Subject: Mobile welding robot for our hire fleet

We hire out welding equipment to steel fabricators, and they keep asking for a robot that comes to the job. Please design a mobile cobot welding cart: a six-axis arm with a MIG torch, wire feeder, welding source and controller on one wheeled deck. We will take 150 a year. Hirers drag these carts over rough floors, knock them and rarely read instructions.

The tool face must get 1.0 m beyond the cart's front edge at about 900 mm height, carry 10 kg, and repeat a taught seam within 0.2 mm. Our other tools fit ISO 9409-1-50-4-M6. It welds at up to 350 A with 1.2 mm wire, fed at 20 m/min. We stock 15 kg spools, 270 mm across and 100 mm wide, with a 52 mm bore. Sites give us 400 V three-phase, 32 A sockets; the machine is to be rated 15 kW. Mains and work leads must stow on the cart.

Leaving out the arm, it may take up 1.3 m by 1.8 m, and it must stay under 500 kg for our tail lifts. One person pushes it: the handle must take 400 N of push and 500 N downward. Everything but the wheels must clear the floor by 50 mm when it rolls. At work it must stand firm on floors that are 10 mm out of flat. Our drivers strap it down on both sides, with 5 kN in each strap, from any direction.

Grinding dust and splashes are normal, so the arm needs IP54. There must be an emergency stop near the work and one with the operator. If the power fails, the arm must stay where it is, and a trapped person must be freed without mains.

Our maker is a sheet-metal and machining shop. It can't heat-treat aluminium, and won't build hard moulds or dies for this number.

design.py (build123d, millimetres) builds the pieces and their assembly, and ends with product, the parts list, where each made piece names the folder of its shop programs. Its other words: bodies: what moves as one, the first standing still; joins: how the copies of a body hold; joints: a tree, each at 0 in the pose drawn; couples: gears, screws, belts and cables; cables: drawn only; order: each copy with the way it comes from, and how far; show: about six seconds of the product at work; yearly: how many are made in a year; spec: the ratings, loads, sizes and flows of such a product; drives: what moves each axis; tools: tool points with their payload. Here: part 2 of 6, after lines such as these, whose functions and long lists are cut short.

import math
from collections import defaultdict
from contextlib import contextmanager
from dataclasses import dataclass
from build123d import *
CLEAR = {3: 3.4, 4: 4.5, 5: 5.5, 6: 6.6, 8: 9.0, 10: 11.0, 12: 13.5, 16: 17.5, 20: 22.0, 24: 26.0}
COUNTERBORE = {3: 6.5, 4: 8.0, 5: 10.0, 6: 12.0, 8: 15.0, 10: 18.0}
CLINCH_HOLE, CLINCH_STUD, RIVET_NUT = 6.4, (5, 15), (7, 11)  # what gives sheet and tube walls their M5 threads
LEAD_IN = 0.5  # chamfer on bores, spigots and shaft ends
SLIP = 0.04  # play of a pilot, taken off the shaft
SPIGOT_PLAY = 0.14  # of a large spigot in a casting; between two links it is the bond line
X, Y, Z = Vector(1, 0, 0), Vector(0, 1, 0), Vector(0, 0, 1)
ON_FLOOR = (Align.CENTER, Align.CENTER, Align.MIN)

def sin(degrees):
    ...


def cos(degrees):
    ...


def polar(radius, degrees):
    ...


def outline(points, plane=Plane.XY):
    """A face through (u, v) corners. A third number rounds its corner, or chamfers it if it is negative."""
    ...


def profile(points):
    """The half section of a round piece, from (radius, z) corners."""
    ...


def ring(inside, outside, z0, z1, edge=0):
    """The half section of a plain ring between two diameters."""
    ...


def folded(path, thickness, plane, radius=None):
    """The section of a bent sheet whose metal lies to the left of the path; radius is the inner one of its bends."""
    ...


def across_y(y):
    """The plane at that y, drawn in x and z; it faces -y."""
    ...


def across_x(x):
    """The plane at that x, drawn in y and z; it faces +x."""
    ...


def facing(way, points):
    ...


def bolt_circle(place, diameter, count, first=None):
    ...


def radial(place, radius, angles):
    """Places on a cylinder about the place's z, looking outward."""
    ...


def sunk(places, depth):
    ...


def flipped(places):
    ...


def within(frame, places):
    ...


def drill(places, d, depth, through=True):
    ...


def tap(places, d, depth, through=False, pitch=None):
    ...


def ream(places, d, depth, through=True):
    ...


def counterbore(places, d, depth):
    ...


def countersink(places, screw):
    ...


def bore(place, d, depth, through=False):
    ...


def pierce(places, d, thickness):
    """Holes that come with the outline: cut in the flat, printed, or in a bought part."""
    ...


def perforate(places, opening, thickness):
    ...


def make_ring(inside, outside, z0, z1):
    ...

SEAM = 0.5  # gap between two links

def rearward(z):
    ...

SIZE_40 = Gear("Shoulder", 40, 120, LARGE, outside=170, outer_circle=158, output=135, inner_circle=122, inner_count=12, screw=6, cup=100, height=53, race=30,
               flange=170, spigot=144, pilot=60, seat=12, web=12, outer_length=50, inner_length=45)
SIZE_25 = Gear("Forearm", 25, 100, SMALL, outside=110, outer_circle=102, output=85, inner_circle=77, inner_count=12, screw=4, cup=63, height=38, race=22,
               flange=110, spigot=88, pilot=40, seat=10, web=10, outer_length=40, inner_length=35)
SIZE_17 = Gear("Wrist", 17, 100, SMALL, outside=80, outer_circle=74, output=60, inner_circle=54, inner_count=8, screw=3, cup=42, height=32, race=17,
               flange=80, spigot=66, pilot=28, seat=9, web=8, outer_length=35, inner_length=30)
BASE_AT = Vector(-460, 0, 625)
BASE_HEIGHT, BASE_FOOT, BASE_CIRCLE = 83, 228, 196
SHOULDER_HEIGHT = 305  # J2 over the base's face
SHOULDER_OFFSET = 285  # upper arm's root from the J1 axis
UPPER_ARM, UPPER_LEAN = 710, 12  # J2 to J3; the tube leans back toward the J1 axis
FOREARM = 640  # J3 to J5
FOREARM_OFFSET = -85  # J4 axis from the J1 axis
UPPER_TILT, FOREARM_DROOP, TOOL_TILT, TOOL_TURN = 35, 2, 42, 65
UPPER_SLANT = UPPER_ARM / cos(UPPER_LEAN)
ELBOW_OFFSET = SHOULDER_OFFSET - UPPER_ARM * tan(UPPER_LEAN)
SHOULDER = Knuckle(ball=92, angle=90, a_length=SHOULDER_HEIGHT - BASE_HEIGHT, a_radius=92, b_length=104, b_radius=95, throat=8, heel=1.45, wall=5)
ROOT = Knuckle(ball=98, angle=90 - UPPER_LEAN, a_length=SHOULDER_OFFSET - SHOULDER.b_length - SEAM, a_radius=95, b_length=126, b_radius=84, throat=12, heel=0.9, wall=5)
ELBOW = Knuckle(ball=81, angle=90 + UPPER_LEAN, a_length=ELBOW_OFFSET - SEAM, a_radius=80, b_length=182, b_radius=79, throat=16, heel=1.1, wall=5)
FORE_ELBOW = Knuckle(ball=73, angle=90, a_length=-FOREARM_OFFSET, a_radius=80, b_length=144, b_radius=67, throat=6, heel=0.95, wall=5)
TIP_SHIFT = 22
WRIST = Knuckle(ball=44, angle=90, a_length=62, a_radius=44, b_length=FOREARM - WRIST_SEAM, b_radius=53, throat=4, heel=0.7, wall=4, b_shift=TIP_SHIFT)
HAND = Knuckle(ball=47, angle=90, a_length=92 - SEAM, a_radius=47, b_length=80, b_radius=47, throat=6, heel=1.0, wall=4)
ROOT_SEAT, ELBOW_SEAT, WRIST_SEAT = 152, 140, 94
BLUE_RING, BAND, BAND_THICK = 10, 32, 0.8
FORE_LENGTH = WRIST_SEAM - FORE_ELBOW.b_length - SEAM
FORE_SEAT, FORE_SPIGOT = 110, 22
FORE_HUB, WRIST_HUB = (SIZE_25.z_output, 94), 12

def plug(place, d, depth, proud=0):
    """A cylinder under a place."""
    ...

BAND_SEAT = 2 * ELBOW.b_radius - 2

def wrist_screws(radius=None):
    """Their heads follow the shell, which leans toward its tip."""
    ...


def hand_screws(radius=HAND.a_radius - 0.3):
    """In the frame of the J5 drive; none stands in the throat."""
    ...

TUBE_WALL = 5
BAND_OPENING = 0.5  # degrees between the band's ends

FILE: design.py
def make_cover_band():
    with BuildPart() as band:
        revolve(ring(BAND_SEAT + 0.1, BAND_SEAT + 0.1 + 2 * BAND_THICK, 0.5, BAND - 0.5), Axis.Z, 360 - BAND_OPENING)
    return band.part


def fore_radius(z):
    return FORE_ELBOW.b_radius + (WRIST.b_radius - FORE_ELBOW.b_radius) * z / FORE_LENGTH


FORE_SCREW_Z = 70  # from the J4 seam


def fore_screws():
    return radial(Pos(0, 0, FORE_SCREW_Z - SEAM), fore_radius(FORE_SCREW_Z) - 0.1, range(30, 360, 60))


def fore_threads():
    wrist = Pos(0, 0, FORE_LENGTH) * Rot(0, 180, 0) * WRIST.end("B").inverse()
    return [wrist * place for place in wrist_screws(WRIST_SEAT / 2)]


def forearm_tube_profile(stock=0):
    c, seat, spigot = 0 if stock else -LEAD_IN, FORE_SEAT / 2 - stock, (WRIST_SEAT - SPIGOT_PLAY) / 2 + stock
    start, stop, top, skirt = FORE_HUB[0] - SEAM - stock, FORE_HUB[1] - SEAM - stock, FORE_LENGTH + FORE_SPIGOT + stock, SIZE_25.skirt / 2 - stock
    outer = [(FORE_ELBOW.b_radius + stock / 10, -stock), (WRIST.b_radius, FORE_LENGTH + stock), (spigot, FORE_LENGTH + stock), (spigot, top, c)]
    inner = [(WRIST_SEAT / 2 - 6, top), (WRIST_SEAT / 2 - 6, FORE_LENGTH - 2, 10), (fore_radius(FORE_LENGTH - 20) - 4, FORE_LENGTH - 20, 10),
             (fore_radius(stop + 20) - 4, stop + 20, 10), (FORE_SEAT / 2 - 3, stop + 5, 10), (FORE_SEAT / 2 - 3, stop), (seat, stop), (seat, start, c),
             (skirt, start), (skirt, -stock, c)]
    return outer, inner


def make_forearm_tube():
    outer, inner = forearm_tube_profile()
    with BuildPart() as tube:
        revolve(profile(outer + inner), Axis.Z)
        countersink(fore_screws(), 5)
        drill(fore_screws(), CLEAR[5], fore_radius(FORE_SCREW_Z) - FORE_SEAT / 2)
        tap(fore_threads(), 4, 6, through=True)
    return tube.part


def output_screws(g, top):
    """Counterbored screws and the dowel that fix a turned piece to a reducer's output."""
    back = g.z_output + g.web
    drill(g.inner_screws(Pos(0, 0, back)), CLEAR[g.screw], g.web)
    if top > back:
        counterbore(g.inner_screws(Pos(0, 0, top)), COUNTERBORE[g.screw], top - back)
    ream(g.dowel_place(Pos(0, 0, top)), g.dowel, top - g.z_output)


def make_forearm_hub():
    g, c, seat = SIZE_25, -LEAD_IN, (FORE_SEAT - SPIGOT_PLAY) / 2
    (start, top), back = FORE_HUB, g.z_output + g.web
    with BuildPart() as hub:
        revolve(profile([(g.pilot / 2, start, c), (seat, start, c), (seat, top, c), (seat - 8, top), (seat - 8, back), (g.pilot / 2, back)]), Axis.Z)
        output_screws(g, back)
        tap(radial(Pos(0, 0, FORE_SCREW_Z), seat, range(30, 360, 60)), 5, 8, through=True)
    return hub.part


def make_wrist_hub():
    g, c, seat = SIZE_17, -LEAD_IN, (SIZE_17.skirt - SPIGOT_PLAY) / 2
    top = g.z_output + WRIST_HUB
    with BuildPart() as hub:
        revolve(profile([(g.pilot / 2, g.z_output, c), (seat, g.z_output, c), (seat, top, c), (g.pilot / 2, top, -2)]), Axis.Z)
        output_screws(g, top)
        tap(hand_screws(seat), 4, 7.5)
    return hub.part


def base_screws(z=BASE_HEIGHT):
    return bolt_circle(Pos(0, 0, z), BASE_CIRCLE, 4)


def base_dowels():
    return bolt_circle(Pos(0, 0, BASE_HEIGHT), BASE_CIRCLE, 2, 0)


def make_base():
    """In the frame of the J1 drive, so it stands on its highest face."""
    g, c, column = SIZE_40, -LEAD_IN, SHOULDER.a_radius
    back = g.z_output + g.web
    with BuildPart() as base:
        revolve(profile([(g.skirt / 2, SEAM, c), (column, SEAM, c), (column, 45, 40), (BASE_FOOT / 2, BASE_HEIGHT - 5, 4), (BASE_FOOT / 2, BASE_HEIGHT, c),
                         (72, BASE_HEIGHT), (72, back), (g.pilot / 2, back), (g.pilot / 2, g.z_output, c), (g.skirt / 2, g.z_output)]), Axis.Z)
        output_screws(g, back)
        tap(base_screws(), 10, 13)
        ream(base_dowels(), 8, 12, through=False)
    return base.part


# ---------------------------------------------------------------- tool flange and torch
TOOL_FACE = SIZE_17.z_output + 14
TOOL_OUTSIDE = 108
ISO_CIRCLE, ISO_RECESS, ISO_PIN = 50, 31.5, 6  # ISO 9409-1-50-4-M6
ADAPTER = 16
SPACER_SHIFT, SPACER_D, SPACER_COLLAR, SPACER_LENGTH, SPACER_BORE, SPACER_CIRCLE = 20, 64, 68, 212, 36, 50
SPACER_END = 15  # the floor under the spacer's screw, whose tip stays clear of the tool flange
CLAMP_THICK, CLAMP_REACH, CLAMP_END, CLAMP_WAIST, CLAMP_SLIT = 40, 116, 37, 27, 2
TORCH_TILT, TORCH_GRIP, TORCH_BEND, TORCH_BEND_R = 15, 46, 22, 80
TORCH_TAIL, TORCH_NOSE, NECK_STRAIGHT, NECK_END, NECK_D = 120, 135, 55, 40, 25
NOZZLE_LENGTH, NOZZLE_D, NOZZLE_BORE, TIP_RECESS = 122, 34, 16, 3.2
STAY_Z, STAY_D, STAY_TURN, STAY_SCREWS = 24, 24, 35, (-20, 20)
LEAD_D, LEAD_BEND = 26, 140  # the torch lead, and its tightest bend: 1.2 mm steel wire springs back from that, and passes no sharp corner over the torch
LEAD_TURN, LEAD_ARC = 120, 113  # the lead leaves the torch on its axis, and bends away to that side, so far
GUARD_ANGLE, STAY_ANGLE = 45, 80  # how far round that bend its guard reaches, and where the stay holds it


def iso_screws(z):
    return bolt_circle(Pos(0, 0, z), ISO_CIRCLE, 4)


def stay_screws(radius):
    return radial(Pos(0, 0, STAY_Z) * Rot(0, 0, STAY_TURN), radius, STAY_SCREWS)


def make_tool_flange():
    g, c = SIZE_17, -LEAD_IN
    with BuildPart() as flange:
        revolve(profile([(g.skirt / 2, SEAM, c), (TOOL_OUTSIDE / 2, SEAM, -2), (TOOL_OUTSIDE / 2, TOOL_FACE, -1), (ISO_RECESS / 2, TOOL_FACE, c), (ISO_RECESS / 2, TOOL_FACE - 6),
                         (g.pilot / 2, TOOL_FACE - 6), (g.pilot / 2, g.z_output, c), (g.skirt / 2, g.z_output)]), Axis.Z)
        output_screws(g, TOOL_FACE)
        tap(iso_screws(TOOL_FACE), 6, TOOL_FACE - g.z_output, through=True)
        ream([Pos(ISO_CIRCLE / 2, 0, TOOL_FACE)], ISO_PIN, 8, through=False)
        tap(stay_screws(TOOL_OUTSIDE / 2), 4, (TOOL_OUTSIDE - g.skirt) / 2, through=True)
    return flange.part


SPACER_PIN = Pos(SPACER_SHIFT - 24, 0, 0)


def make_torch_adapter():
    c, pilot = -LEAD_IN, (ISO_RECESS - SLIP) / 2
    with BuildPart() as adapter:
        revolve(profile([(0, -4), (pilot, -4, c), (pilot, 0), (TOOL_OUTSIDE / 2, 0, -1), (TOOL_OUTSIDE / 2, ADAPTER, -2), (0, ADAPTER)]), Axis.Z)
        drill(iso_screws(ADAPTER - 7), CLEAR[6], ADAPTER - 7)
        counterbore(iso_screws(ADAPTER), COUNTERBORE[6], 7)
        ream([Pos(ISO_CIRCLE / 2, 0, 0) * Rot(180, 0, 0)], ISO_PIN, 6, through=False)
        tap([Pos(SPACER_SHIFT - 8, 0, ADAPTER)], 12, ADAPTER + 4, through=True)
        ream([Pos(0, 0, ADAPTER) * SPACER_PIN], 5, 8, through=False)
    return adapter.part


def clamp_screws(z):
    return bolt_circle(Pos(0, 0, z), SPACER_CIRCLE, 4)


def collar_screws():
    return radial(Pos(0, 0, SPACER_LENGTH - 22), SPACER_COLLAR / 2, (0, 180))


def make_torch_spacer():
    c, step = -LEAD_IN, SPACER_LENGTH - 42
    with BuildPart() as spacer:
        revolve(profile([(0, 0), (SPACER_D / 2, 0, c), (SPACER_D / 2, step), (SPACER_COLLAR / 2, step + 2), (SPACER_COLLAR / 2, SPACER_LENGTH, -1),
                         (SPACER_BORE / 2, SPACER_LENGTH, c), (SPACER_BORE / 2, SPACER_END), (0, SPACER_END)]), Axis.Z)
        drill([Pos(-8, 0, 0) * Rot(180, 0, 0)], CLEAR[12], SPACER_END)
        ream([Pos(-SPACER_SHIFT, 0, 0) * SPACER_PIN * Rot(180, 0, 0)], 5, 10, through=False)
        tap(clamp_screws(SPACER_LENGTH), 6, 16)
        tap(collar_screws(), 10, (SPACER_COLLAR - SPACER_BORE) / 2, through=True)
    return spacer.part


TORCH_SEAT = Pos(CLAMP_REACH, 0, CLAMP_THICK / 2) * Rot(0, -TORCH_TILT, 0)  # in the clamp; z runs to the nozzle
PINCH_X, PINCH_HALF = CLAMP_REACH + 33, 10


def pinch_screw():
    return facing(Y, [(PINCH_X, PINCH_HALF, CLAMP_THICK / 2)])


def clamp_outline():
    nose, r, waist = CLAMP_REACH + 43, CLAMP_END, CLAMP_WAIST
    half = [(-r, -r, r), (r - 14, -r, 30), (r + 6, -waist, 20), (CLAMP_REACH - r - 2, -waist, 20), (CLAMP_REACH - r + 18, -r + 3, 20), (CLAMP_REACH + 20, -r + 3, 14), (nose, -16, 5)]
    return half + [(x, -y, size) for x, y, size in half[::-1]]


def make_torch_clamp():
    with BuildPart() as clamp:
        extrude(outline(clamp_outline()), CLAMP_THICK)
        add(TORCH_SEAT * plug(Pos(0, 0, 40), TORCH_GRIP, 80), mode=Mode.SUBTRACT)
        with Locations((CLAMP_REACH, 0, 0)):
            Box(60, CLAMP_SLIT, CLAMP_THICK, align=(Align.MIN, Align.CENTER, Align.MIN), mode=Mode.SUBTRACT)
        drill(clamp_screws(CLAMP_THICK - 8), CLEAR[6], CLAMP_THICK - 8)
        counterbore(clamp_screws(CLAMP_THICK), COUNTERBORE[6], 8)
        drill([Pos(0, 0, CLAMP_THICK)], 22, CLAMP_THICK)
        counterbore(sunk(pinch_screw(), -24), COUNTERBORE[6], 24)
        drill(pinch_screw(), CLEAR[6], PINCH_HALF - CLAMP_SLIT / 2)
        tap(sunk(pinch_screw(), PINCH_HALF + CLAMP_SLIT / 2), 6, 24, through=True)
    return clamp.part


def make_torch_body():
    """The liner runs straight through it, from the lead to the neck."""
    grip = TORCH_GRIP / 2
    with BuildPart() as body:
        revolve(profile([(4, -TORCH_TAIL), (20, -TORCH_TAIL, 3), (20, 8 - TORCH_TAIL), (22, 12 - TORCH_TAIL), (22, -85), (grip, -83), (grip, 30),
                         (31, 30, 2), (31, 66, 3), (grip, 70), (21, TORCH_NOSE, 2), (4, TORCH_NOSE)]), Axis.Z)
    return body.part


NECK_TIP = Pos(-TORCH_BEND_R, 0, TORCH_NOSE + NECK_STRAIGHT) * Rot(0, -TORCH_BEND, 0) * Pos(TORCH_BEND_R, 0, NECK_END)


def make_torch_neck():
    with BuildPart() as neck:
        with BuildLine(Plane.XZ):
            straight = Line((0, TORCH_NOSE), (0, TORCH_NOSE + NECK_STRAIGHT))
            bend = JernArc(straight @ 1, straight % 1, TORCH_BEND_R, TORCH_BEND)
            PolarLine(bend @ 1, NECK_END, 90 + TORCH_BEND)
        with BuildSketch(Plane.XY.offset(TORCH_NOSE)):
            Circle(NECK_D / 2)
            Circle(4, mode=Mode.SUBTRACT)
        sweep()
    return neck.part


def make_gas_nozzle():
    r = NOZZLE_D / 2
    with BuildPart() as nozzle:
        revolve(profile([(10, 0), (r, 0, 1), (r, 18), (r - 1, 19), (r, 20), (r, 58), (NOZZLE_BORE / 2 + 2, NOZZLE_LENGTH), (NOZZLE_BORE / 2, NOZZLE_LENGTH), (r - 3, 58), (r - 3, 30), (10, 30)]), Axis.Z)
    return nozzle.part


def make_gas_diffuser():
    with BuildPart() as diffuser:
        revolve(profile([(4, 0), (10, 0), (10, 30), (7, 34), (7, 84), (3, 84), (3, 70), (4, 70)]), Axis.Z)
        pierce(radial(Pos(0, 0, 50), 7, range(0, 360, 90)), 3, 3.5)
    return diffuser.part


def make_contact_tip():
    with BuildPart() as tip:
        revolve(profile([(0.7, 74), (3, 74), (3, 84), (4.5, 84), (4.5, 108), (2.5, NOZZLE_LENGTH - TIP_RECESS), (0.7, NOZZLE_LENGTH - TIP_RECESS)]), Axis.Z)
    return tip.part


SPACER_AT = Pos(SPACER_SHIFT, 0, TOOL_FACE + ADAPTER)  # in the frame of the J6 drive
CLAMP_AT = SPACER_AT * Pos(0, 0, SPACER_LENGTH)
TORCH_AT = CLAMP_AT * TORCH_SEAT
STAY_FOOT = 8


def lead_bend(degrees):
    """A place on the lead's bend over the torch, in the frame of the J6 drive; z looks back along the lead, and x into the bend."""
    return TORCH_AT * Rot(0, 0, LEAD_TURN) * Pos(LEAD_BEND, 0, -TORCH_TAIL) * Rot(0, -degrees, 0) * Pos(-LEAD_BEND, 0, 0)


def make_torch_stay():
    """Holds the lead in its wide bend over the torch; the lead clips in from the far side."""
    collar, r = lead_bend(STAY_ANGLE), TOOL_OUTSIDE / 2
    start, end = Vector(*polar(r + 2, STAY_TURN), STAY_Z), collar.position
    away = collar * Rot(0, 0, math.degrees(math.atan2(*tuple(Plane(collar).to_local_coords(start))[1::-1])) + 180)
    with BuildPart() as stay:
        add(Rot(0, 0, STAY_TURN - 28) * Solid.revolve(ring(2 * r, 2 * (r + STAY_FOOT), STAY_Z - 16, STAY_Z + 16), 56, Axis.Z))
        add(Solid.make_cylinder(STAY_D / 2, (end - start).length, Plane(start, z_dir=end - start)))
        add(collar * Solid.revolve(ring(0, LEAD_D + 16, -15, 15, 2), 360, Axis.Z))
        add(collar * plug(Pos(0, 0, 30), LEAD_D + 3, 60), mode=Mode.SUBTRACT)
        add(away * Pos(0, 2 - LEAD_D / 2, -20) * Solid.make_box(LEAD_D, LEAD_D - 4, 40), mode=Mode.SUBTRACT)
        add(plug(Pos(0, 0, TOOL_FACE), TOOL_OUTSIDE, TOOL_FACE), mode=Mode.SUBTRACT)
        pierce(stay_screws(r + STAY_FOOT), CLEAR[4], STAY_FOOT)
        pierce(stay_screws(r + STAY_FOOT + 2), COUNTERBORE[4], 3.8)
    return stay.part


HOLDER_RISE = 26


def make_cable_holder():
    """A ring for the torch lead on a stud; the lead runs along x."""
    with BuildPart() as holder:
        revolve(profile([(0, -TUBE_WALL), (2.5, -TUBE_WALL), (2.5, 0), (11, 0), (11, HOLDER_RISE - 16), (0, HOLDER_RISE - 16)]), Axis.Z)
        add(Pos(0, 0, HOLDER_RISE) * Rot(0, 90, 0) * Solid.revolve(ring(LEAD_D + 4, LEAD_D + 16, -14, 14, 2), 360, Axis.Z))
    return holder.part


def link_frame(k, centre, way_a, way_b):
    return Location(Plane(centre, x_dir=way_a, z_dir=way_a.cross(way_b)))


UPPER_WAY = Vector(-sin(UPPER_TILT), 0, cos(UPPER_TILT)) * cos(UPPER_LEAN) - Y * sin(UPPER_LEAN)
FORE_WAY = Vector(-cos(FOREARM_DROOP), 0, -sin(FOREARM_DROOP))
TOOL_WAY = Vector(-sin(TOOL_TILT), 0, -cos(TOOL_TILT))
SHOULDER_AT = link_frame(SHOULDER, BASE_AT + Z * SHOULDER_HEIGHT, -Z, Y)
ROOT_AT = link_frame(ROOT, SHOULDER_AT.position + Y * SHOULDER_OFFSET, -Y, UPPER_WAY)
ELBOW_AT = link_frame(ELBOW, ROOT_AT.position + UPPER_WAY * UPPER_SLANT, -Y, -UPPER_WAY)
FORE_ELBOW_AT = link_frame(FORE_ELBOW, ELBOW_AT.position + Y * (FOREARM_OFFSET - ELBOW_OFFSET), Y, FORE_WAY)
WRIST_AT = link_frame(WRIST, FORE_ELBOW_AT.position + FORE_WAY * FOREARM - Y * TIP_SHIFT, Y, -FORE_WAY)
HAND_AT = link_frame(HAND, WRIST_AT.position + Y * (WRIST.a_length + SEAM + HAND.a_length), -Y, TOOL_WAY)
TUBE_AT = ROOT_AT * ROOT.end("B")
FORE_TUBE_AT = WRIST_AT * WRIST.end("B") * Rot(0, 180, 0) * Pos(0, 0, -FORE_LENGTH)
TOOL_AT = Location(Plane((HAND_AT * HAND.end("B")).position, x_dir=Y.cross(TOOL_WAY) * cos(TOOL_TURN) - Y * sin(TOOL_TURN), z_dir=TOOL_WAY))


# ================================================================ chassis (z = 0 is the deck's top)
DECK_HEIGHT, DECK_LENGTH, DECK_WIDTH, DECK_THICK = 295, 1500, 900, 8
DECK_CORNERS = {-1: 30, 1: 50}  # radii at the front and the rear
RIM_HIGH, RIM_THICK = 25, 6
TUBE_GAUGE = 3  # wall of all box sections
RAIL_Y, RAIL_WIDE, RAIL_HIGH, RAIL_FROM, RAIL_TO = 335, 100, 60, -735, 695
RAIL_BOTTOM = -DECK_THICK - RAIL_HIGH
CROSS_X = (-530, -390, 300, 605)
FOOT_X, FOOT_Y, CENTRE_FOOT_X = (-645, -145, 355), 505, 300
BRACKET_WIDE, BRACKET_THICK, BRACKET_FLOOR, BRACKET_REACH = 120, 6, -140, 155
FOOT_THREAD, FOOT_TOP, FOOT_PAD, CENTRE_PAD = 24, 205, 150, 120
STEM_WAY = 30  # in the underside of the cross members: the centre foot winds up into it, as far as the others
WHEEL_D, WHEEL_WIDE, CASTER_HEIGHT, CASTER_TRAIL = 175, 50, 215, 50
CASTER_X = {"rigid": -622, "swivel": 605}
CASTER_PLATE, CASTER_BOLTS, CASTER_PAD = (135, 100, 6), (105, 80), 12
LUG_X, LUG_THICK, LUG_HIGH = -285, 20, 130
BELLY_FROM, BELLY_TO, BELLY_FLOOR, BELLY_SCREW_X = -80, 240, -155, -30
EDGE_GUARD = (10, 2, 700)  # over the tray's rear edge, where the leads leave: reach, wall, length
HATCH_X, HATCH_Z, HATCH = 105, -116, (210, 54)
STRIP = (730, 30, 32, 520)  # middle and size of the wear strip
SHEET = 2  # cabinets, panels and cases
DECK_AT = Pos(0, 0, DECK_HEIGHT)
PEDESTAL_AT = Pos(BASE_AT.X, BASE_AT.Y, 0)
RACK_AT = Pos(320, -325, 0)
FEEDER_AT = Pos(135, -251, 150)  # the spool's axis, on the stand's face
SUPPLY_AT, SUPPLY, SUPPLY_FOOT = Pos(205, 5, 0), (190, 350, 298), 5
CONDUITS, CONDUIT_D = (Pos(731, 362, 0), Pos(731, 322, 0)), 36  # for the mains lead, and for the chassis's earth
DECK_EARTHS = (Pos(690, 230, -DECK_THICK) * Rot(180, 0, 0), Pos(70, -150, 0), Pos(-270, 110, 0))  # from the mains box, to the feeder, to the pedestal
GROMMET, INLET_GROMMET = 64, 22  # their holes; the deck's let the plug of the arm's cable through
BULKHEAD, BULKHEAD_PITCH, BULKHEAD_NUT = 20, 1.5, (30, 10)  # M20 x 1.5, of round sockets, unions and glands
BULKHEAD_HOLE, BULKHEAD_FLAT = 20.5, 9  # a socket has a flat so far from its axis
SPARE_BOLTS = [(-372, -363), (-590, -200), (-460, -200), (-268, -90)]  # blank four fixture threads, and carry nothing


def grid(size, z=0):
    return [Pos(x * size[0] / 2, y * size[1] / 2, z) for x in (-1, 1) for y in (-1, 1)]


def moved(frame, places):
    return [frame * place for place in places]


def make_box_tube(wide, deep, length, drilled=(), d=RIVET_NUT[0]):
    """Box section standing on z = 0, with holes in one wall each."""
    with BuildPart() as tube:
        with BuildSketch():
            RectangleRounded(wide, deep, 2 * TUBE_GAUGE)
            RectangleRounded(wide - 2 * TUBE_GAUGE, deep - 2 * TUBE_GAUGE, TUBE_GAUGE, mode=Mode.SUBTRACT)
        extrude(amount=length)
        if drilled:
            drill(drilled, d, TUBE_GAUGE)
    return tube.part


def rail_at(side):
    return Pos(RAIL_FROM, side * RAIL_Y, RAIL_BOTTOM + RAIL_HIGH / 2) * ALONG_X


def make_deck_rail():
    """One pair of holes clears the tips of the rack's bolts, on either side of the cart."""
    bolts = [place.position for place in moved(RACK_AT, rack_bolts(0))]
    y = RAIL_Y + sum(at.Y for at in bolts) / len(bolts)
    reliefs = [Pos(at.X, y, -DECK_THICK) for at in bolts if at.Y > 0]
    return make_box_tube(RAIL_HIGH, RAIL_WIDE, RAIL_TO - RAIL_FROM, within(rail_at(1), reliefs), 20)


def make_cross_member():
    span = RAIL_Y - RAIL_WIDE / 2
    return make_box_tube(RAIL_HIGH, RAIL_HIGH, 2 * span, facing(Y, [(0, RAIL_HIGH / 2, span)]), STEM_WAY)


def make_tube_plug(wide, deep, skirt=14):
    with BuildPart() as cap:
        with BuildSketch():
            RectangleRounded(wide, deep, 2 * TUBE_GAUGE)
        extrude(amount=3)
        with BuildSketch():
            RectangleRounded(wide - 2 * TUBE_GAUGE, deep - 2 * TUBE_GAUGE, TUBE_GAUGE)
            RectangleRounded(wide - 2 * TUBE_GAUGE - 4, deep - 2 * TUBE_GAUGE - 4, 1, mode=Mode.SUBTRACT)
        extrude(amount=-skirt)
    return cap.part


def make_plate(length, width, thick, corner, cut=(), d=0, taps=(), thread=0):
    """A flat rectangle on z = 0, with clearance holes or threads."""
    with BuildPart() as plate:
        with BuildSketch():
            RectangleRounded(length, width, corner)
        extrude(amount=thick)
        if cut:
            pierce(moved(Pos(0, 0, thick), cut), d, thick)
        if taps:
            tap(moved(Pos(0, 0, thick), taps), thread, thick, through=True)
    return plate.part


def make_deck():
    x, y = DECK_LENGTH / 2, DECK_WIDTH / 2
    with BuildPart() as deck:
        extrude(outline([(sx * x, sy * y, DECK_CORNERS[sx]) for sx, sy in ((-1, -1), (1, -1), (1, 1), (-1, 1))]), -DECK_THICK)
        pierce([PEDESTAL_AT, supply_way()], GROMMET, DECK_THICK)
        pierce(moved(PEDESTAL_AT, pedestal_bolts(0)), CLEAR[12], DECK_THICK)
        tap([Pos(*at) for at in SPARE_BOLTS], 12, DECK_THICK, through=True)
        tap(moved(RACK_AT, rack_bolts(0) + guard_bolts(0)) + moved(FEEDER_AT, stand_bolts(0)) + moved(SUPPLY_AT, supply_bolts(0)), 8, DECK_THICK, through=True)
        tap(CONDUITS, BULKHEAD, DECK_THICK, through=True, pitch=BULKHEAD_PITCH)
    return deck.part


def supply_way():
    return SUPPLY_AT * Pos(0, SUPPLY[1] / 2 + 65, 0)

def make_deck_rim(side):
    x, y = side * DECK_LENGTH / 2, side * DECK_WIDTH / 2
    with BuildPart() as rim:
        extrude(folded([(0, -y), (x, -y), (x, y), (0, y)], RIM_THICK, Plane.XY, DECK_CORNERS[side] - RIM_THICK), -RIM_HIGH)
    return rim.part


def bracket_bolt():
    return facing(X, [(BRACKET_WIDE / 2, -45, 34)])


def make_foot_bracket():
    """Stands on the rail's side at y = 0 and reaches out to -y; z = 0 is its underside."""
    half, high, edge = BRACKET_WIDE / 2, -DECK_THICK - RIM_HIGH - BRACKET_FLOOR, DECK_WIDTH / 2 - RAIL_Y - RAIL_WIDE / 2
    with BuildPart() as bracket:
        extrude(folded([(-half, high), (-half, 0), (half, 0), (half, high)], BRACKET_THICK, across_y(0), 8), BRACKET_REACH)
        extrude(outline([(-edge - 25, high), (-BRACKET_REACH, 38), (-BRACKET_REACH, high)], across_x(0)), BRACKET_WIDE, both=True, mode=Mode.SUBTRACT)
        pierce([Pos(0, RAIL_Y + RAIL_WIDE / 2 - FOOT_Y, BRACKET_THICK)], CLEAR[FOOT_THREAD], BRACKET_THICK)
        pierce(bracket_bolt(), CLEAR[8], BRACKET_THICK)
    return bracket.part


def make_caster_pad():
    return make_plate(CASTER_PLATE[0] + 5, RAIL_WIDE - 2, CASTER_PAD, 6, taps=grid(CASTER_BOLTS), thread=10)


def make_centre_bracket():
    half, high = BRACKET_WIDE / 2, RAIL_BOTTOM - BRACKET_FLOOR
    with BuildPart() as bracket:
        extrude(folded([(-half, high), (-half, 0), (half, 0), (half, high)], BRACKET_THICK, across_x(0), 8), 30, both=True)
        pierce([Pos(0, 0, BRACKET_THICK)], CLEAR[FOOT_THREAD], BRACKET_THICK)
    return bracket.part


def make_lashing_lug():
    """Fills the corner under the deck from the rail to the rim, and is welded to all three."""
    wide = DECK_WIDTH / 2 - RIM_THICK - RAIL_Y - RAIL_WIDE / 2
    with BuildPart() as lug:
        extrude(outline([(0, 0), (-wide, 0), (-wide, -LUG_HIGH, 20), (0, -LUG_HIGH, 10)], across_x(0)), LUG_THICK)
        pierce(facing(X, [(LUG_THICK, -wide / 2, 30 - LUG_HIGH)]), 20, LUG_THICK)
    return lug.part


def hatch_screws(side):
    y = side * (RAIL_Y + RAIL_WIDE / 2 - 6)
    return facing(Y * side, [(HATCH_X + s * (HATCH[0] / 2 - 12), y, HATCH_Z) for s in (-1, 1)])


def belly_screws():
    """Each holds the tie of a stowed lead."""
    return [place for side in (-1, 1) for place in facing(Y * side, [(BELLY_SCREW_X, hatch_screws(side)[0].position.Y, HATCH_Z)])]


def make_belly_tray():
    """Stows the leads under the deck."""
    y = RAIL_Y + RAIL_WIDE / 2 - 6
    with BuildPart() as tray:
        extrude(folded([(-y, RAIL_BOTTOM), (-y, BELLY_FLOOR), (y, BELLY_FLOOR), (y, RAIL_BOTTOM)], SHEET, across_x(BELLY_FROM)), BELLY_TO - BELLY_FROM)
        with BuildSketch(across_y(0)):
            with Locations((HATCH_X, HATCH_Z)):
                RectangleRounded(HATCH[0] - 50, HATCH[1] - 16, 8)
        extrude(amount=DECK_WIDTH, both=True, mode=Mode.SUBTRACT)
        pierce(hatch_screws(-1) + hatch_screws(1) + belly_screws(), CLINCH_HOLE, SHEET)
    return tray.part


def make_edge_guard():
    reach, wall, length = EDGE_GUARD
    with BuildPart() as guard:
        extrude(outline([(-reach, 0), (-reach, -wall), (wall, -wall, wall), (wall, SHEET + wall, wall), (-reach, SHEET + wall), (-reach, SHEET), (0, SHEET), (0, 0)], across_y(0)), length / 2, both=True)
    return guard.part


def make_belly_hatch():
    return make_plate(*HATCH, SHEET, 8, [Pos(s * (HATCH[0] / 2 - 12), 0) for s in (-1, 1)], CLEAR[5])


def make_levelling_foot(pad):
    r, stem = pad / 2, FOOT_THREAD / 2
    with BuildPart() as foot:
        revolve(profile([(0, 5), (r, 5), (r, 20, 3), (r - 12, 29, 10), (22, 33), (22, 38), (stem, 38), (stem, FOOT_TOP, -2), (0, FOOT_TOP)]), Axis.Z)
        with BuildSketch(Plane.XY.offset(38)):
            RegularPolygon(17, 6, major_radius=False)
        extrude(amount=14)
    return foot.part


def make_foot_rubber(pad):
    with BuildPart() as rubber:
        revolve(ring(0, pad - 2, 0, 5, 1), Axis.Z)
    return rubber.part


FORK_GAP, FORK_THICK, AXLE_D, SWIVEL_HEAD = 54, 4, 20, (84, 12)


def make_wheel():
    """About z; rubber tyre on a dished centre."""
    r, w = WHEEL_D / 2, WHEEL_WIDE / 2
    side = [(AXLE_D / 2 + 0.1, w + 1.8), (22, w + 1.8), (26, w - 12, 4), (48, w - 12, 4), (52, w - 1), (58, w - 1), (59, w - 3), (61, w), (r, w, 12), (r, 7), (r - 1, 6), (r, 5)]
    with BuildPart() as wheel:
        revolve(profile(side + [(p[0], -p[1], *p[2:]) for p in side[::-1]]), Axis.Z)
    return wheel.part


def fork_legs(corners, axle_x):
    for y in (-FORK_GAP / 2, FORK_GAP / 2 + FORK_THICK):
        extrude(outline(corners, across_y(y)), FORK_THICK)
    half = FORK_GAP / 2 + FORK_THICK
    axle = profile([(0, -half - 12), (6, -half - 12), (6, -half - 2), (13, -half - 2), (13, -half), (AXLE_D / 2, -half), (AXLE_D / 2, half), (13, half), (13, half + 2), (0, half + 2)])
    hub = Pos(axle_x, 0, WHEEL_D / 2) * Rot(-90, 0, 0)
    add(hub * Solid.revolve(axle, 360, Axis.Z))
    for z in (half + 2, -half - 9):
        extrude(outline([polar(11, 60 * k) for k in range(6)], Plane(hub).offset(z)), 7)


def caster_plate():
    add(Pos(0, 0, CASTER_HEIGHT - CASTER_PLATE[2]) * Solid.make_box(*CASTER_PLATE, Plane((-CASTER_PLATE[0] / 2, -CASTER_PLATE[1] / 2, 0))))
    pierce(grid(CASTER_BOLTS, CASTER_HEIGHT), CLEAR[10], CASTER_PLATE[2])


def make_rigid_fork():
    top, axle = CASTER_HEIGHT - CASTER_PLATE[2], WHEEL_D / 2
    with BuildPart() as fork:
        caster_plate()
        fork_legs([(-38, top), (-38, top - 30), (-17, axle - 20, 16), (17, axle - 20, 16), (38, top - 30), (38, top)], 0)
    return fork.part


def make_swivel_plate():
    top = CASTER_HEIGHT - CASTER_PLATE[2]
    with BuildPart() as plate:
        caster_plate()
        revolve(profile([(0, top), (SWIVEL_HEAD[0] / 2, top), (SWIVEL_HEAD[0] / 2, top - SWIVEL_HEAD[1]), (15, top - SWIVEL_HEAD[1]), (15, top - SWIVEL_HEAD[1] - 8),
                         (22, top - SWIVEL_HEAD[1] - 8), (22, top - SWIVEL_HEAD[1] - 12), (0, top - SWIVEL_HEAD[1] - 12)]), Axis.Z)
    return plate.part


def make_swivel_fork():
    top, axle = CASTER_HEIGHT - CASTER_PLATE[2] - SWIVEL_HEAD[1], WHEEL_D / 2
    with BuildPart() as fork:
        revolve(ring(30.2, 92, top - 7.9, top), Axis.Z)
        fork_legs([(-34, top - 1), (-40, top - 35, 30), (CASTER_TRAIL - 12, axle - 26, 24), (CASTER_TRAIL + 28, axle - 16, 20), (CASTER_TRAIL + 6, top - 1)], CASTER_TRAIL)
    return fork.part


PEDAL, PEDAL_HALF = [(46, -5), (74, -5), (146, -48), (180, -38)], 40  # under the fork's top


def pedal_path():
    return [(x, z + CASTER_HEIGHT - CASTER_PLATE[2] - SWIVEL_HEAD[1]) for x, z in PEDAL]


def make_brake_pedal():
    half, tip = PEDAL_HALF, PEDAL[-1][0]
    with BuildPart() as pedal:
        extrude(folded(pedal_path(), 4, across_y(0), 6), half, both=True)
        extrude(outline([(46, -26), (68, -26), (76, -half), (tip, -half), (tip, half), (76, half), (68, 26), (46, 26)]), CASTER_HEIGHT, mode=Mode.INTERSECT)
    return pedal.part


def make_pedal_tread():
    """A sleeve on the pedal's tip."""
    heel, tip = (Vector(*corner) for corner in pedal_path()[2:])
    way = (tip - heel).normalized()
    across = Plane((tip.X, 0, tip.Y), x_dir=(way.X, 0, way.Y), z_dir=-Y)
    with BuildPart() as tread:
        extrude(outline([(-27, -2), (3, -2, 3.5), (3, 6, 3.5), (-27, 6)], across), PEDAL_HALF + 2, both=True)
        extrude(outline([(-27, 0), (0, 0), (0, 4), (-27, 4)], across), PEDAL_HALF, both=True, mode=Mode.SUBTRACT)
    return tread.part


def make_grommet(wall, hole=GROMMET):
    r = hole / 2
    with BuildPart() as grommet:
        revolve(profile([(r - 2, 2, 1), (r + 3, 2, 1.5), (r + 3, 0), (r, 0), (r, -wall), (r + 1.5, -wall), (r, -wall - 2), (r - 2, -wall - 2)]), Axis.Z)
    return grommet.part


def make_conduit():
    r, top = CONDUIT_D / 2, MAINS_Z[0] - 2.5
    ribs = [p for z in range(20, int(top) - 10, 11) for p in ((r - 3, z), (r, z + 2), (r, z + 6), (r - 3, z + 8))]
    with BuildPart() as conduit:
        revolve(profile([(8, -DECK_THICK), (10, -DECK_THICK), (10, 0), (r, 0), (r, 16), *ribs, (r - 3, top), (r - 5, top), (r - 5, 16), (8, 10)]), Axis.Z)
    return conduit.part


def supply_bolts(z):
    return grid((SUPPLY[0] - 80, SUPPLY[1] + 26), z)


def make_arm_supply():
    with BuildPart() as unit:
        with BuildSketch():
            RectangleRounded(SUPPLY[0], SUPPLY[1] + 50, 6)
        extrude(amount=SUPPLY_FOOT)
        with BuildSketch():
            RectangleRounded(*SUPPLY[:2], 6)
        extrude(amount=SUPPLY[2])
        fillet(unit.edges().group_by(Axis.Z)[-1], 4)
        pierce(supply_bolts(SUPPLY_FOOT), CLEAR[8], SUPPLY_FOOT)
    return unit.part


MAINS_PLUG, WORK_CLAMP = (70, 170), (150, 50, 30)  # stowed in the belly tray


def make_mains_plug():
    """IEC 60309, 32 A; lies along x on its flat."""
    d, length = MAINS_PLUG
    with BuildPart() as body:
        revolve(outline([(0, 0), (0, 14), (30, 20), (50, d / 2), (length - 46, d / 2), (length - 46, 29), (length, 29), (length, 0)], Plane.XY.offset(d / 2 - 4)), Axis((0, 0, d / 2 - 4), X))
        split(bisect_by=Plane.XY)
    return body.part


def make_work_clamp():
    length, wide, thick = WORK_CLAMP
    jaws = [(length, 3), (length - 25, 8, 4), (length - 45, 0), (length - 25, -8, 4), (length, -3), (length, -10), (length - 50, -18, 20), (0, -wide / 2, 3), (0, 12 - wide / 2, 3), (70, 0)]
    with BuildPart() as clamp:
        extrude(outline(jaws + [(x, -y, *size) for x, y, *size in jaws[8:4:-1]]), thick)
    return clamp.part


# ================================================================ pedestal
PEDESTAL_FOOT, PEDESTAL_BOLTS, FOOT_PLATE = 320, 143, 15
PEDESTAL_LOW, PEDESTAL_HIGH, PEDESTAL_WALL, PEDESTAL_BEND = 124, 113, 4, 24  # half widths, wall, inner radius
CAP_PLATE, TOP_PLATE, TOP_D, TOP_CIRCLE, TOP_CHAMFER = 12, 25, 300, 256, 1
PEDESTAL_EARTH = Pos(PEDESTAL_BOLTS, 72, FOOT_PLATE)
PEDESTAL_SHELL = BASE_AT.Z - DECK_HEIGHT - FOOT_PLATE - CAP_PLATE - TOP_PLATE
PEDESTAL_LEAN = math.degrees(math.atan2(PEDESTAL_LOW - PEDESTAL_HIGH, PEDESTAL_SHELL))
HAND_HOLE, HAND_HOLE_Z, HAND_HOLE_RIM = (124, 164), 150, 18  # in the far side, for the arm's plug; its hatch laps it by that rim
HAND_HOLE_SCREWS = grid([size + HAND_HOLE_RIM + 2 for size in HAND_HOLE])
BUTTONS, BUTTON_Y = {"Pedestal stop button": (245, 40), "Brake release button": (170, 28)}, 45  # on the face toward the work: height, and the head's diameter
BUTTON_THREAD, BUTTON_HOLE = 22, 22.5  # IEC 60947-5-1, D22


def pedestal_bolts(z):
    return [Pos(x * PEDESTAL_BOLTS, y * PEDESTAL_BOLTS, z) for x in (-1, 0, 1) for y in (-1, 0, 1) if x or y]


def make_pedestal_foot():
    with BuildPart() as plate:
        with BuildSketch():
            RectangleRounded(PEDESTAL_FOOT, PEDESTAL_FOOT, 15)
            Circle(80, mode=Mode.SUBTRACT)
        extrude(amount=FOOT_PLATE)
        pierce(pedestal_bolts(FOOT_PLATE), CLEAR[12], FOOT_PLATE)
    return plate.part


def tapered_column(inset):
    lean = (PEDESTAL_LOW - PEDESTAL_HIGH) / PEDESTAL_SHELL
    with BuildPart() as column:
        with BuildSketch(Plane.XY.offset(-10)):
            Rectangle(*[2 * (PEDESTAL_LOW + 10 * lean - inset * math.hypot(1, lean))] * 2)
        extrude(amount=PEDESTAL_SHELL + 20, taper=math.degrees(math.atan(lean)))
        fillet(column.edges().group_by(Axis.Z)[1], PEDESTAL_BEND + PEDESTAL_WALL - inset)
    return column.part


def make_pedestal_shell():
    outside, inside = tapered_column(0), tapered_column(PEDESTAL_WALL)
    with BuildPart() as shell:
        add(outside)
        add(inside, mode=Mode.SUBTRACT)
        Box(PEDESTAL_FOOT, PEDESTAL_FOOT, PEDESTAL_SHELL, align=(Align.CENTER, Align.MAX, Align.MIN), mode=Mode.INTERSECT)
    return shell.part


def on_pedestal(turn, across, up):
    """A place on one of the leaning faces, turned from the one toward -y."""
    return Rot(0, 0, turn) * Pos(0, -PEDESTAL_LOW, 0) * Rot(90 - PEDESTAL_LEAN, 0, 0) * Pos(across, up)


def button_places():
    return [on_pedestal(90, -BUTTON_Y, up) for up, _ in BUTTONS.values()]


def make_pedestal_far_shell():
    """Drawn on the near side, like the other."""
    hole = on_pedestal(0, 0, HAND_HOLE_Z)
    with BuildPart() as shell:
        add(make_pedestal_shell())
        with BuildSketch(Plane(hole)):
            RectangleRounded(*HAND_HOLE, 20)
        extrude(amount=2 * PEDESTAL_WALL, both=True, mode=Mode.SUBTRACT)
        pierce(button_places(), BUTTON_HOLE, PEDESTAL_WALL)
        tap(moved(hole, HAND_HOLE_SCREWS), 5, PEDESTAL_WALL, through=True)
    return shell.part


def make_pedestal_hatch():
    return make_plate(*(size + 2 * HAND_HOLE_RIM for size in HAND_HOLE), SHEET, 8, HAND_HOLE_SCREWS, CLEAR[5])


def make_panel_button(name):
    """One body with its contacts."""
    r, head = BUTTON_THREAD / 2, BUTTONS[name][1] / 2
    with BuildPart() as button:
        revolve(profile([(0, -36), (r - 1, -36), (r - 1, -14), (r, -14), (r, 0), (15, 0), (15, 6), (r, 6), (r, 16), (head, 16), (head, 30, 8), (0, 30)]), Axis.Z)
    return button.part


def top_screws(z):
    return bolt_circle(Pos(0, 0, z), TOP_CIRCLE, 4)


def make_pedestal_cap():
    with BuildPart() as plate:
        with BuildSketch():
            RectangleRounded(2 * PEDESTAL_HIGH + 2, 2 * PEDESTAL_HIGH + 2, PEDESTAL_BEND + PEDESTAL_WALL)
            Circle(60, mode=Mode.SUBTRACT)
        extrude(amount=CAP_PLATE)
        tap(top_screws(CAP_PLATE), 10, CAP_PLATE, through=True)
    return plate.part


BASE_SOCKET, BASE_SOCKET_SCREWS = (44.5, 50.8, 4), (39.7, 39.7)  # MIL-DTL-5015, shell 28: shell, square flange and its thickness; four M4
BASE_COUPLING, BASE_PITCH = (10, 22), 1.41  # from where to where the plug's ring grips the shell's thread, 1 3/4-18 UNS
SOCKET_BORE = 45
DOWEL_SLOT = (16, 8, 9)  # the base's second dowel only clocks it


def make_arm_plate():
    """The bright plate under the arm; z = 0 is its underside."""
    under = bolt_circle(rearward(0), BASE_CIRCLE, 4)
    with BuildPart() as plate:
        with BuildSketch():
            Circle(TOP_D / 2)
        extrude(amount=TOP_PLATE)
        chamfer(plate.edges().filter_by(GeomType.CIRCLE).sort_by(Axis.Z)[-1], TOP_CHAMFER)
        bore(Pos(0, 0, TOP_PLATE), SOCKET_BORE, TOP_PLATE, through=True)
        tap(flipped(grid(BASE_SOCKET_SCREWS)), 4, 10)
        counterbore(under, COUNTERBORE[10], 11)
        drill(sunk(under, 11), CLEAR[10], TOP_PLATE - 11)
        counterbore(top_screws(TOP_PLATE), COUNTERBORE[10], 11)
        drill(top_screws(TOP_PLATE - 11), CLEAR[10], TOP_PLATE - 11)
        ream([Pos(0, BASE_CIRCLE / 2, TOP_PLATE)], DOWEL_SLOT[1], 12, through=False)
        with BuildSketch(Plane.XY.offset(TOP_PLATE)), Locations((0, -BASE_CIRCLE / 2)):
            SlotOverall(*DOWEL_SLOT[:2], rotation=90)
        extrude(amount=-DOWEL_SLOT[2], mode=Mode.SUBTRACT)
    return plate.part


# ================================================================ rack and handle (from the rack's near front corner)
RACK_X, RACK_Y, RACK_Z, RACK_FOOT, BAR = 390, 730, 365, (100, 70, 8), 30
MAIN_POST, FRONT_POST, REAR_POST = (50, 70), (BAR, 60), (50, 40)
POST_LENGTH = RACK_Z - RACK_FOOT[2]
END_RAIL = RACK_X - BAR - MAIN_POST[0]
CROSS_RAILS = (315, 430)
BEARER_TOP, KICK_HIGH, LEG_X = 116, 60, 265
SHELF_X, SHELF_Y, SHELF_THICK = (80, 340), (-77, 400), 4
UPRIGHT, UPRIGHT_Y, UPRIGHT_LENGTH, UPRIGHT_FOOT = (80, 100), 710, 309, 6
HANDLE_X, HANDLE_Y, HANDLE_Z, HANDLE_D, HANDLE_WALL = (150, 540), 700, 758, 50, 2.5
BRACE, BRACE_X, BRACE_TILT, BRACE_TOP = (45, 45), 515, 30, 14  # the brace ends that far under the handle's axis
POST, HANDLE_POST_LENGTH, PENDANT_POST_X, PENDANT_POST_LENGTH = (40, 60), 428, 240, 300
PENDANT, PENDANT_Y, PENDANT_Z, CRADLE_LIP = (36, 150, 255), 485, 450, 26
HOOK, HOOK_Z = (10, 90, 20, 15), 730  # for the pendant's lead: rod, reach, bend and tip
GUSSET = (60, BAR)
PANEL_Y, PANEL_Z, PANEL_LEDGE = (25, 755), (150, 445), (210, 655, 46)
GUARD_X, GUARD_HIGH, GUARD_THICK, GUARD_FOOT = (10, 292), 727, 3, 40
MAINS_X, MAINS_Y, MAINS_Z = RACK_X + 55, (425, 755), (283, 442)
GREY_COVER, RED_COVER = (587, 405, 316, 64), (612, 329, 180, 80)  # middle and size, in y and z
SWITCH_AT = (470, 327)
PANEL_GLANDS = {"source": (620, 14), "power unit": (580, 8), "cabinet": (540, 8), "rack": (500, 8)}  # each lead leaves the mains box in a gland of its own: y, and the lead's size
FOOT_HOLE = Pos(-RACK_FOOT[0] / 2 + 18, -RACK_FOOT[1] / 2 + 14)

MAIN_POST_AT = Pos(RACK_X - MAIN_POST[0] / 2, MAIN_POST[1] / 2, RACK_FOOT[2])
REAR_POST_AT = Pos(RACK_X - REAR_POST[0] / 2, RACK_Y - REAR_POST[1] / 2, RACK_FOOT[2])
FRONT_POSTS_AT = [Pos(BAR / 2, y, RACK_FOOT[2]) for y in (FRONT_POST[1] / 2, RACK_Y - FRONT_POST[1] / 2)]
ALONG_X, ALONG_Y = Rot(0, 90, 0), Rot(-90, 0, 0)
FAR_RAIL_AT = Pos(BAR, RACK_Y - BAR / 2, RACK_Z - BAR / 2) * ALONG_X
REAR_RAIL_AT = Pos(RACK_X - BAR / 2, MAIN_POST[1], RACK_Z - BAR / 2) * ALONG_Y
HANDLE_POST_AT = Pos(HANDLE_X[0] - POST[0] / 2, HANDLE_Y, RACK_Z)
HOOK_AT = HANDLE_POST_AT * Pos(0, -POST[1] / 2, HOOK_Z - RACK_Z)


def rack_feet():
    near, far, half = RACK_FOOT[1] / 2, RACK_Y - RACK_FOOT[1] / 2, RACK_FOOT[0] / 2
    return [Pos(RACK_X - half, y, 0) for y in (near, far)] + [Pos(half, y, RACK_FOOT[2]) * Rot(0, 180, 0) for y in (near, far)]


def rack_bolts(z):
    return [Pos((foot * FOOT_HOLE).position.X, (foot * FOOT_HOLE).position.Y, z) for foot in rack_feet()]


def panel_screws(post=None):
    at = {"main": [(45, 165), (45, 350)], "rear": [(716, 165), (716, 260)], "rail": [(320, RACK_Z - BAR / 2)]}
    return facing(X, [(RACK_X, y, z) for key in at if post in (None, key) for y, z in at[key]])


def source_screws(post=None):
    at = {"main": RACK_X - MAIN_POST[0] + 12, "front": BAR / 2 + 3}
    return facing(-Y, [(at[key], 0, z) for key in at if post in (None, key) for z in (150, 305)])


def guard_screws(post=None):
    at = {"rail": [(x, RACK_Z - BAR / 2) for x in (60, 240)], "handle": [(HANDLE_POST_AT.position.X, GUARD_HIGH - 37)]}
    return facing(Y, [(x, RACK_Y, z) for key in at if post in (None, key) for x, z in at[key]])


def guard_bolts(z):
    return [Pos(x, RACK_Y + GUARD_FOOT - 14, z) for x in (60, 240)]


def make_main_post():
    return make_box_tube(*MAIN_POST, POST_LENGTH, within(MAIN_POST_AT, panel_screws("main") + source_screws("main")))


def make_rear_post():
    return make_box_tube(*REAR_POST, POST_LENGTH, within(REAR_POST_AT, panel_screws("rear")))


def make_front_post():
    return make_box_tube(*FRONT_POST, POST_LENGTH, within(FRONT_POSTS_AT[0], source_screws("front")))


def make_far_rail():
    return make_box_tube(BAR, BAR, END_RAIL, within(FAR_RAIL_AT, guard_screws("rail")))


def make_handle_post():
    return make_box_tube(*POST, HANDLE_POST_LENGTH, within(HANDLE_POST_AT, guard_screws("handle")))


RACK_EARTH = Pos(RACK_X - BAR / 2, 530, RACK_Z)


def make_rear_rail():
    return make_box_tube(BAR, BAR, RACK_Y - MAIN_POST[1] - REAR_POST[1], within(REAR_RAIL_AT, panel_screws("rail")))


def shelf_holes():
    return moved(Pos(CABINET_AT.position.X, CABINET_AT.position.Y, 0), cabinet_feet(SHELF_THICK))


def make_shelf():
    with BuildPart() as shelf:
        extrude(outline([(SHELF_X[i], SHELF_Y[j], 6) for i, j in ((0, 0), (1, 0), (1, 1), (0, 1))]), SHELF_THICK)
        pierce(shelf_holes(), CLEAR[8], SHELF_THICK)
    return shelf.part


BRACE_AT = Pos(BRACE_X, HANDLE_Y, HANDLE_Z) * Rot(0, BRACE_TILT, 0)  # z = 0 on the handle's axis
BRACE_FOOT = (BRACE_X - RACK_X) / sin(BRACE_TILT)
BRACE_HEAD = BRACE_TOP / cos(BRACE_TILT)


def make_handle_brace():
    """Mitred onto the upright, and fishmouthed for the handle."""
    tube = make_box_tube(*BRACE, 2 * BRACE_FOOT)
    with BuildPart() as brace:
        add(Pos(0, 0, -1.5 * BRACE_FOOT) * tube)
        split(bisect_by=Plane((0, 0, -BRACE_HEAD), z_dir=(sin(BRACE_TILT), 0, -cos(BRACE_TILT))))
        split(bisect_by=Plane((0, 0, -BRACE_FOOT), z_dir=(cos(BRACE_TILT), 0, sin(BRACE_TILT))))
        Cylinder(HANDLE_D / 2, 4 * BRACE[0], rotation=(0, 90 - BRACE_TILT, 0), mode=Mode.SUBTRACT)
    return brace.part


def make_handle_tube():
    return make_ring(HANDLE_D - 2 * HANDLE_WALL, HANDLE_D, 0, HANDLE_X[1] - HANDLE_X[0])


def make_handle_cap():
    r = HANDLE_D / 2
    with BuildPart() as cap:
        revolve(profile([(0, 0), (r - HANDLE_WALL - 2, 0), (r - HANDLE_WALL - 2, -14), (r - HANDLE_WALL - 0.5, -14), (r - HANDLE_WALL + 0.5, -11), (r - HANDLE_WALL + 0.5, 0),
                         (r, 0), (r, 8, 7), (0, 8)]), Axis.Z)
    return cap.part


def make_pendant_cradle():
    """z = 0 is where the pendant stands, between the back and three lips."""
    wide, end = PENDANT[0] + 4 * SHEET + 1, PENDANT[1] / 2 + SHEET + 1
    with BuildPart() as cradle:
        extrude(folded([(0, 200), (0, -SHEET), (wide, -SHEET), (wide, CRADLE_LIP)], SHEET, across_y(0)), PENDANT[1] / 2 - 5, both=True)
        extrude(folded([(-end, CRADLE_LIP), (-end, -SHEET), (end, -SHEET), (end, CRADLE_LIP)], SHEET, across_x(wide / 2)), wide / 2 - 3 * SHEET, both=True)
    return cradle.part


def make_lead_hook():
    """Reaches out along -y from the handle's post."""
    d, reach, bend, tip = HOOK
    with BuildPart() as hook:
        with BuildLine(Plane.YZ):
            arm = Line((0, 0), (-reach, 0))
            turn = JernArc(arm @ 1, arm % 1, bend, -90)
            PolarLine(turn @ 1, tip, 90)
        with BuildSketch(Plane.XZ):
            Circle(d / 2)
        sweep()
    return hook.part


def make_shelf_gusset():
    """Under the shelf's overhang; the origin is its corner on the rail."""
    reach, high = GUSSET
    with BuildPart() as gusset:
        extrude(outline([(0, 0), (-reach, 0), (-reach, -5), (-5, -high), (0, -high)], across_x(0)), SHELF_THICK)
    return gusset.part


def make_pendant():
    with BuildPart() as pendant:
        with BuildSketch(Plane.YZ):
            RectangleRounded(*PENDANT[1:], 22, align=(Align.CENTER, Align.MIN))
        extrude(amount=PENDANT[0])
        fillet(pendant.edges().group_by(Axis.X)[-1], 5)
    return pendant.part


def make_pendant_screen():
    with BuildPart() as screen:
        with BuildSketch(Plane.YZ.offset(PENDANT[0])):
            with Locations((0, 122)):
                RectangleRounded(112, 170, 3)
        extrude(amount=0.8)
    return screen.part


def make_stop_button():
    with BuildPart() as button:
        revolve(profile([(0, 0), (11, 0), (11, 12), (17, 12), (17, 24, 6), (0, 24)]), Axis.Z)
    return button.part


def vent_cells():
    """A field of hexagons that stays clear of the mains box."""
    pitch, cells = 21, []
    for row in range(14):
        for column in range(17):
            y, z = 352 + pitch * (column + row % 2 / 2), 174 + pitch * cos(30) * row
            inside = z > 205 - 0.45 * (y - 345) and z < 352 + 0.95 * (y - 345) and y < 686
            if inside and (y < MAINS_Y[0] - 12 or z < MAINS_Z[0] - 12):
                cells.append((y, z))
    return cells


def upright(x, y, z):
    """A place on a face that looks to the rear, with its x across the cart."""
    return Location(Plane((x, y, z), x_dir=Y, z_dir=X))


FUSE_BLOCK, FUSES_AT = (104, 50, 33), upright(RACK_X + SHEET, *RED_COVER[:2])  # behind the red cover
PANEL_EARTH = upright(RACK_X + SHEET, 660, GREY_COVER[1])
PANEL_TIE = upright(RACK_X + SHEET, 335, PANEL_Z[0] + 12)  # a screw for the tie of the work lead
SWITCH_BODY = (44, 40, 46)


def panel_gland(key):
    """Its nut is reached under the grey cover."""
    return upright(RACK_X, PANEL_GLANDS[key][0], GREY_COVER[1]) * Rot(180, 0, 0)


def make_rear_panel():
    (y0, y1), (z0, z1), (ledge_from, ledge_to, ledge) = PANEL_Y, PANEL_Z, PANEL_LEDGE
    x, flat = RACK_X + SHEET, z1 - 2 * SHEET
    with BuildPart() as panel:
        extrude(outline([(y0, z0, 3), (y1, z0, 3), (y1, flat), (ledge_from, flat), (y0 + 23, flat - 55), (y0, flat - 55, 3)], across_x(RACK_X)), SHEET)
        extrude(folded([(x, flat - 10), (x, z1), (x - ledge, z1)], SHEET, across_y(ledge_to)), ledge_to - ledge_from)
        pierce(sunk(panel_screws(), -SHEET), CLEAR[5], SHEET)
        pierce([panel_gland(key) for key in PANEL_GLANDS], BULKHEAD_HOLE, SHEET)
        pierce([PANEL_TIE], RIVET_NUT[0], SHEET)
        pierce(moved(FUSES_AT, module_screws(FUSE_BLOCK, 0)), CLINCH_STUD[0], SHEET)
        perforate([Location(across_x(x)) * Pos(*cell) for cell in vent_cells()], outline([polar(8 / cos(30), 30 + 60 * k) for k in range(6)]), SHEET)
    return panel.part


def cover_screws(cover):
    y, z, wide, high = cover
    return facing(X, [(MAINS_X, y + i * (wide / 2 - 10), z + j * (high / 2 - 10)) for i in (-1, 1) for j in (-1, 1)])


SWITCH_SCREWS = [Pos(0, s * 29) for s in (-1, 1)]


def mains_screws():
    return cover_screws(GREY_COVER) + cover_screws(RED_COVER) + moved(upright(MAINS_X, *SWITCH_AT), SWITCH_SCREWS)


def mains_inlets():
    return sunk(within(RACK_AT, CONDUITS), -MAINS_Z[0] - SHEET)


def make_mains_box():
    x0, (z0, z1) = RACK_X + SHEET, MAINS_Z
    with BuildPart() as box:
        extrude(folded([(x0, z0), (MAINS_X, z0), (MAINS_X, z1), (x0, z1)], SHEET, across_y(MAINS_Y[1])), MAINS_Y[1] - MAINS_Y[0])
        with BuildSketch(across_x(MAINS_X)):
            for y, z, wide, high in (GREY_COVER, RED_COVER):
                with Locations((y, z)):
                    RectangleRounded(wide - 44, high - 28, 4)
            with Locations(SWITCH_AT):
                RectangleRounded(SWITCH_BODY[0] + 1, SWITCH_BODY[1] + 1, 2)
        extrude(amount=-SHEET, mode=Mode.SUBTRACT)
        pierce(mains_inlets(), INLET_GROMMET, SHEET)
        pierce(mains_screws(), CLINCH_HOLE, SHEET)
    return box.part


MAINS_END = (MAINS_X - RACK_X - 2 * SHEET, MAINS_Z[1] - MAINS_Z[0] - 2 * SHEET)
CHEEK_SCREWS = [Pos(0, -50), Pos(0, 50)]


def make_mains_end(nuts=()):
    return make_plate(*MAINS_END, SHEET, SHEET + 0.5, nuts, CLINCH_HOLE)


def make_mains_cheek():
    x, y = MAINS_END[0] / 2, MAINS_END[1] / 2
    with BuildPart() as cheek:
        extrude(outline([(-x, -y, 3), (x + 10, -y, 6), (x + 24, -y + 35, 10), (x + 8, -y + 70, 10), (x + 8, y, 6), (-x + 22, y + 2, 6), (-x, y + 36, 3)]), SHEET)
        pierce(moved(Pos(0, 0, SHEET), CHEEK_SCREWS), CLEAR[5], SHEET)
    return cheek.part


def mains_cover_holes(cover):
    return grid((cover[2] - 20, cover[3] - 20))


def make_mains_cover(cover):
    return make_plate(*cover[2:], SHEET, 5, mains_cover_holes(cover), CLEAR[5])


def make_main_switch():
    with BuildPart() as switch:
        with BuildSketch():
            RectangleRounded(50, 70, 8)
        extrude(amount=MODULE_FOOT)
        with BuildSketch():
            RectangleRounded(*SWITCH_BODY[:2], 3)
        extrude(amount=-SWITCH_BODY[2])
        revolve(profile([(0, 0), (19, 0), (19, 12, 3), (0, 12)]), Axis.Z)
        with BuildSketch(Plane.XY.offset(12)):
            SlotOverall(36, 10, rotation=90)
        extrude(amount=12)
        pierce(sunk(SWITCH_SCREWS, -MODULE_FOOT), CLEAR[5], MODULE_FOOT)
    return switch.part


def make_guard_panel():
    """The red upright: it keeps spatter and leads off the far side of the rack."""
    (x0, x1), y = GUARD_X, RACK_Y
    with BuildPart() as guard:
        extrude(folded([(y, GUARD_HIGH), (y, 0), (y + GUARD_FOOT, 0)], GUARD_THICK, across_x(x0)), x1 - x0)
        fillet(guard.edges().filter_by(Axis.Y).group_by(Axis.Z)[-1], 18)
        pierce(sunk(guard_screws(), -GUARD_THICK), CLEAR[5], GUARD_THICK)
        pierce(guard_bolts(GUARD_THICK), CLEAR[8], GUARD_THICK)
        pierce(facing(Y, [(SOURCE_AT.position.X - x, y + GUARD_THICK, BEARER_TOP + SOURCE_HIGH / 2 + z) for x, z in SOURCE_SOCKETS.values()]), WELD_SHELL[0] + 4, GUARD_THICK)
    return guard.part


MODULE_FOOT, SENSOR_EYE, FAN_EYE = 4, 20, 0.92  # the eye of a fan, as a share of its frame


def module_screws(size, z=MODULE_FOOT):
    length, width, _ = size
    return grid((length + 14, width - 20), z) if width > 80 else [Pos(s * (length / 2 + 7), 0, z) for s in (-1, 1)]


def fan_axis(size):
    return (size[2] + MODULE_FOOT) / 2


def fan_passage(face, frame, deep):
    """The way of the air between hub and ring, in four quarters between the struts."""
    quarter = Solid.revolve(ring(0.35 * frame, FAN_EYE * frame, -deep - 1, 1), 84, Axis.Z)  # without the blades
    add([face * Rot(0, 0, 90 * k) * quarter for k in range(4)], mode=Mode.SUBTRACT)


def make_module(size, kind="case"):
    length, width, high = size
    with BuildPart() as module:
        Box(length + 28, width, MODULE_FOOT, align=ON_FLOOR)
        if kind == "wound":
            Box(length, 0.45 * width, high, align=ON_FLOOR)
            with BuildSketch(Plane.XY.offset(0.2 * high)):
                RectangleRounded(0.7 * length, width, 0.2 * length)
            extrude(amount=0.6 * high)
        else:
            Box(length, width, high, align=ON_FLOOR)
        if kind == "finned":
            with Locations((0, 0, 10)), GridLocations(length / 8, 0, 7, 1):
                Box(length / 14, width, 0.55 * high, align=ON_FLOOR, mode=Mode.SUBTRACT)
        if kind == "fan":
            fan_passage(Pos(0, width / 2, fan_axis(size)) * ALONG_Y, length, width)
        if kind == "sensor":
            pierce(facing(Y, [(0, width / 2, high - SENSOR_EYE)]), SENSOR_EYE, width)
        pierce(module_screws(size), CLEAR[5], MODULE_FOOT)
    return module.part


# ================================================================ welding source (from the middle of its lower front edge)
SOURCE_WIDE, SOURCE_LONG, SOURCE_HIGH, SOURCE_LIP = 298, 725, 212, 28
SOURCE_AT = Pos((BAR + RACK_X - MAIN_POST[0]) / 2, 0, BEARER_TOP)  # in the rack
VENT_X, VENT_RISE, FRONT_X = (-120, 142), 20, (-176, 176)
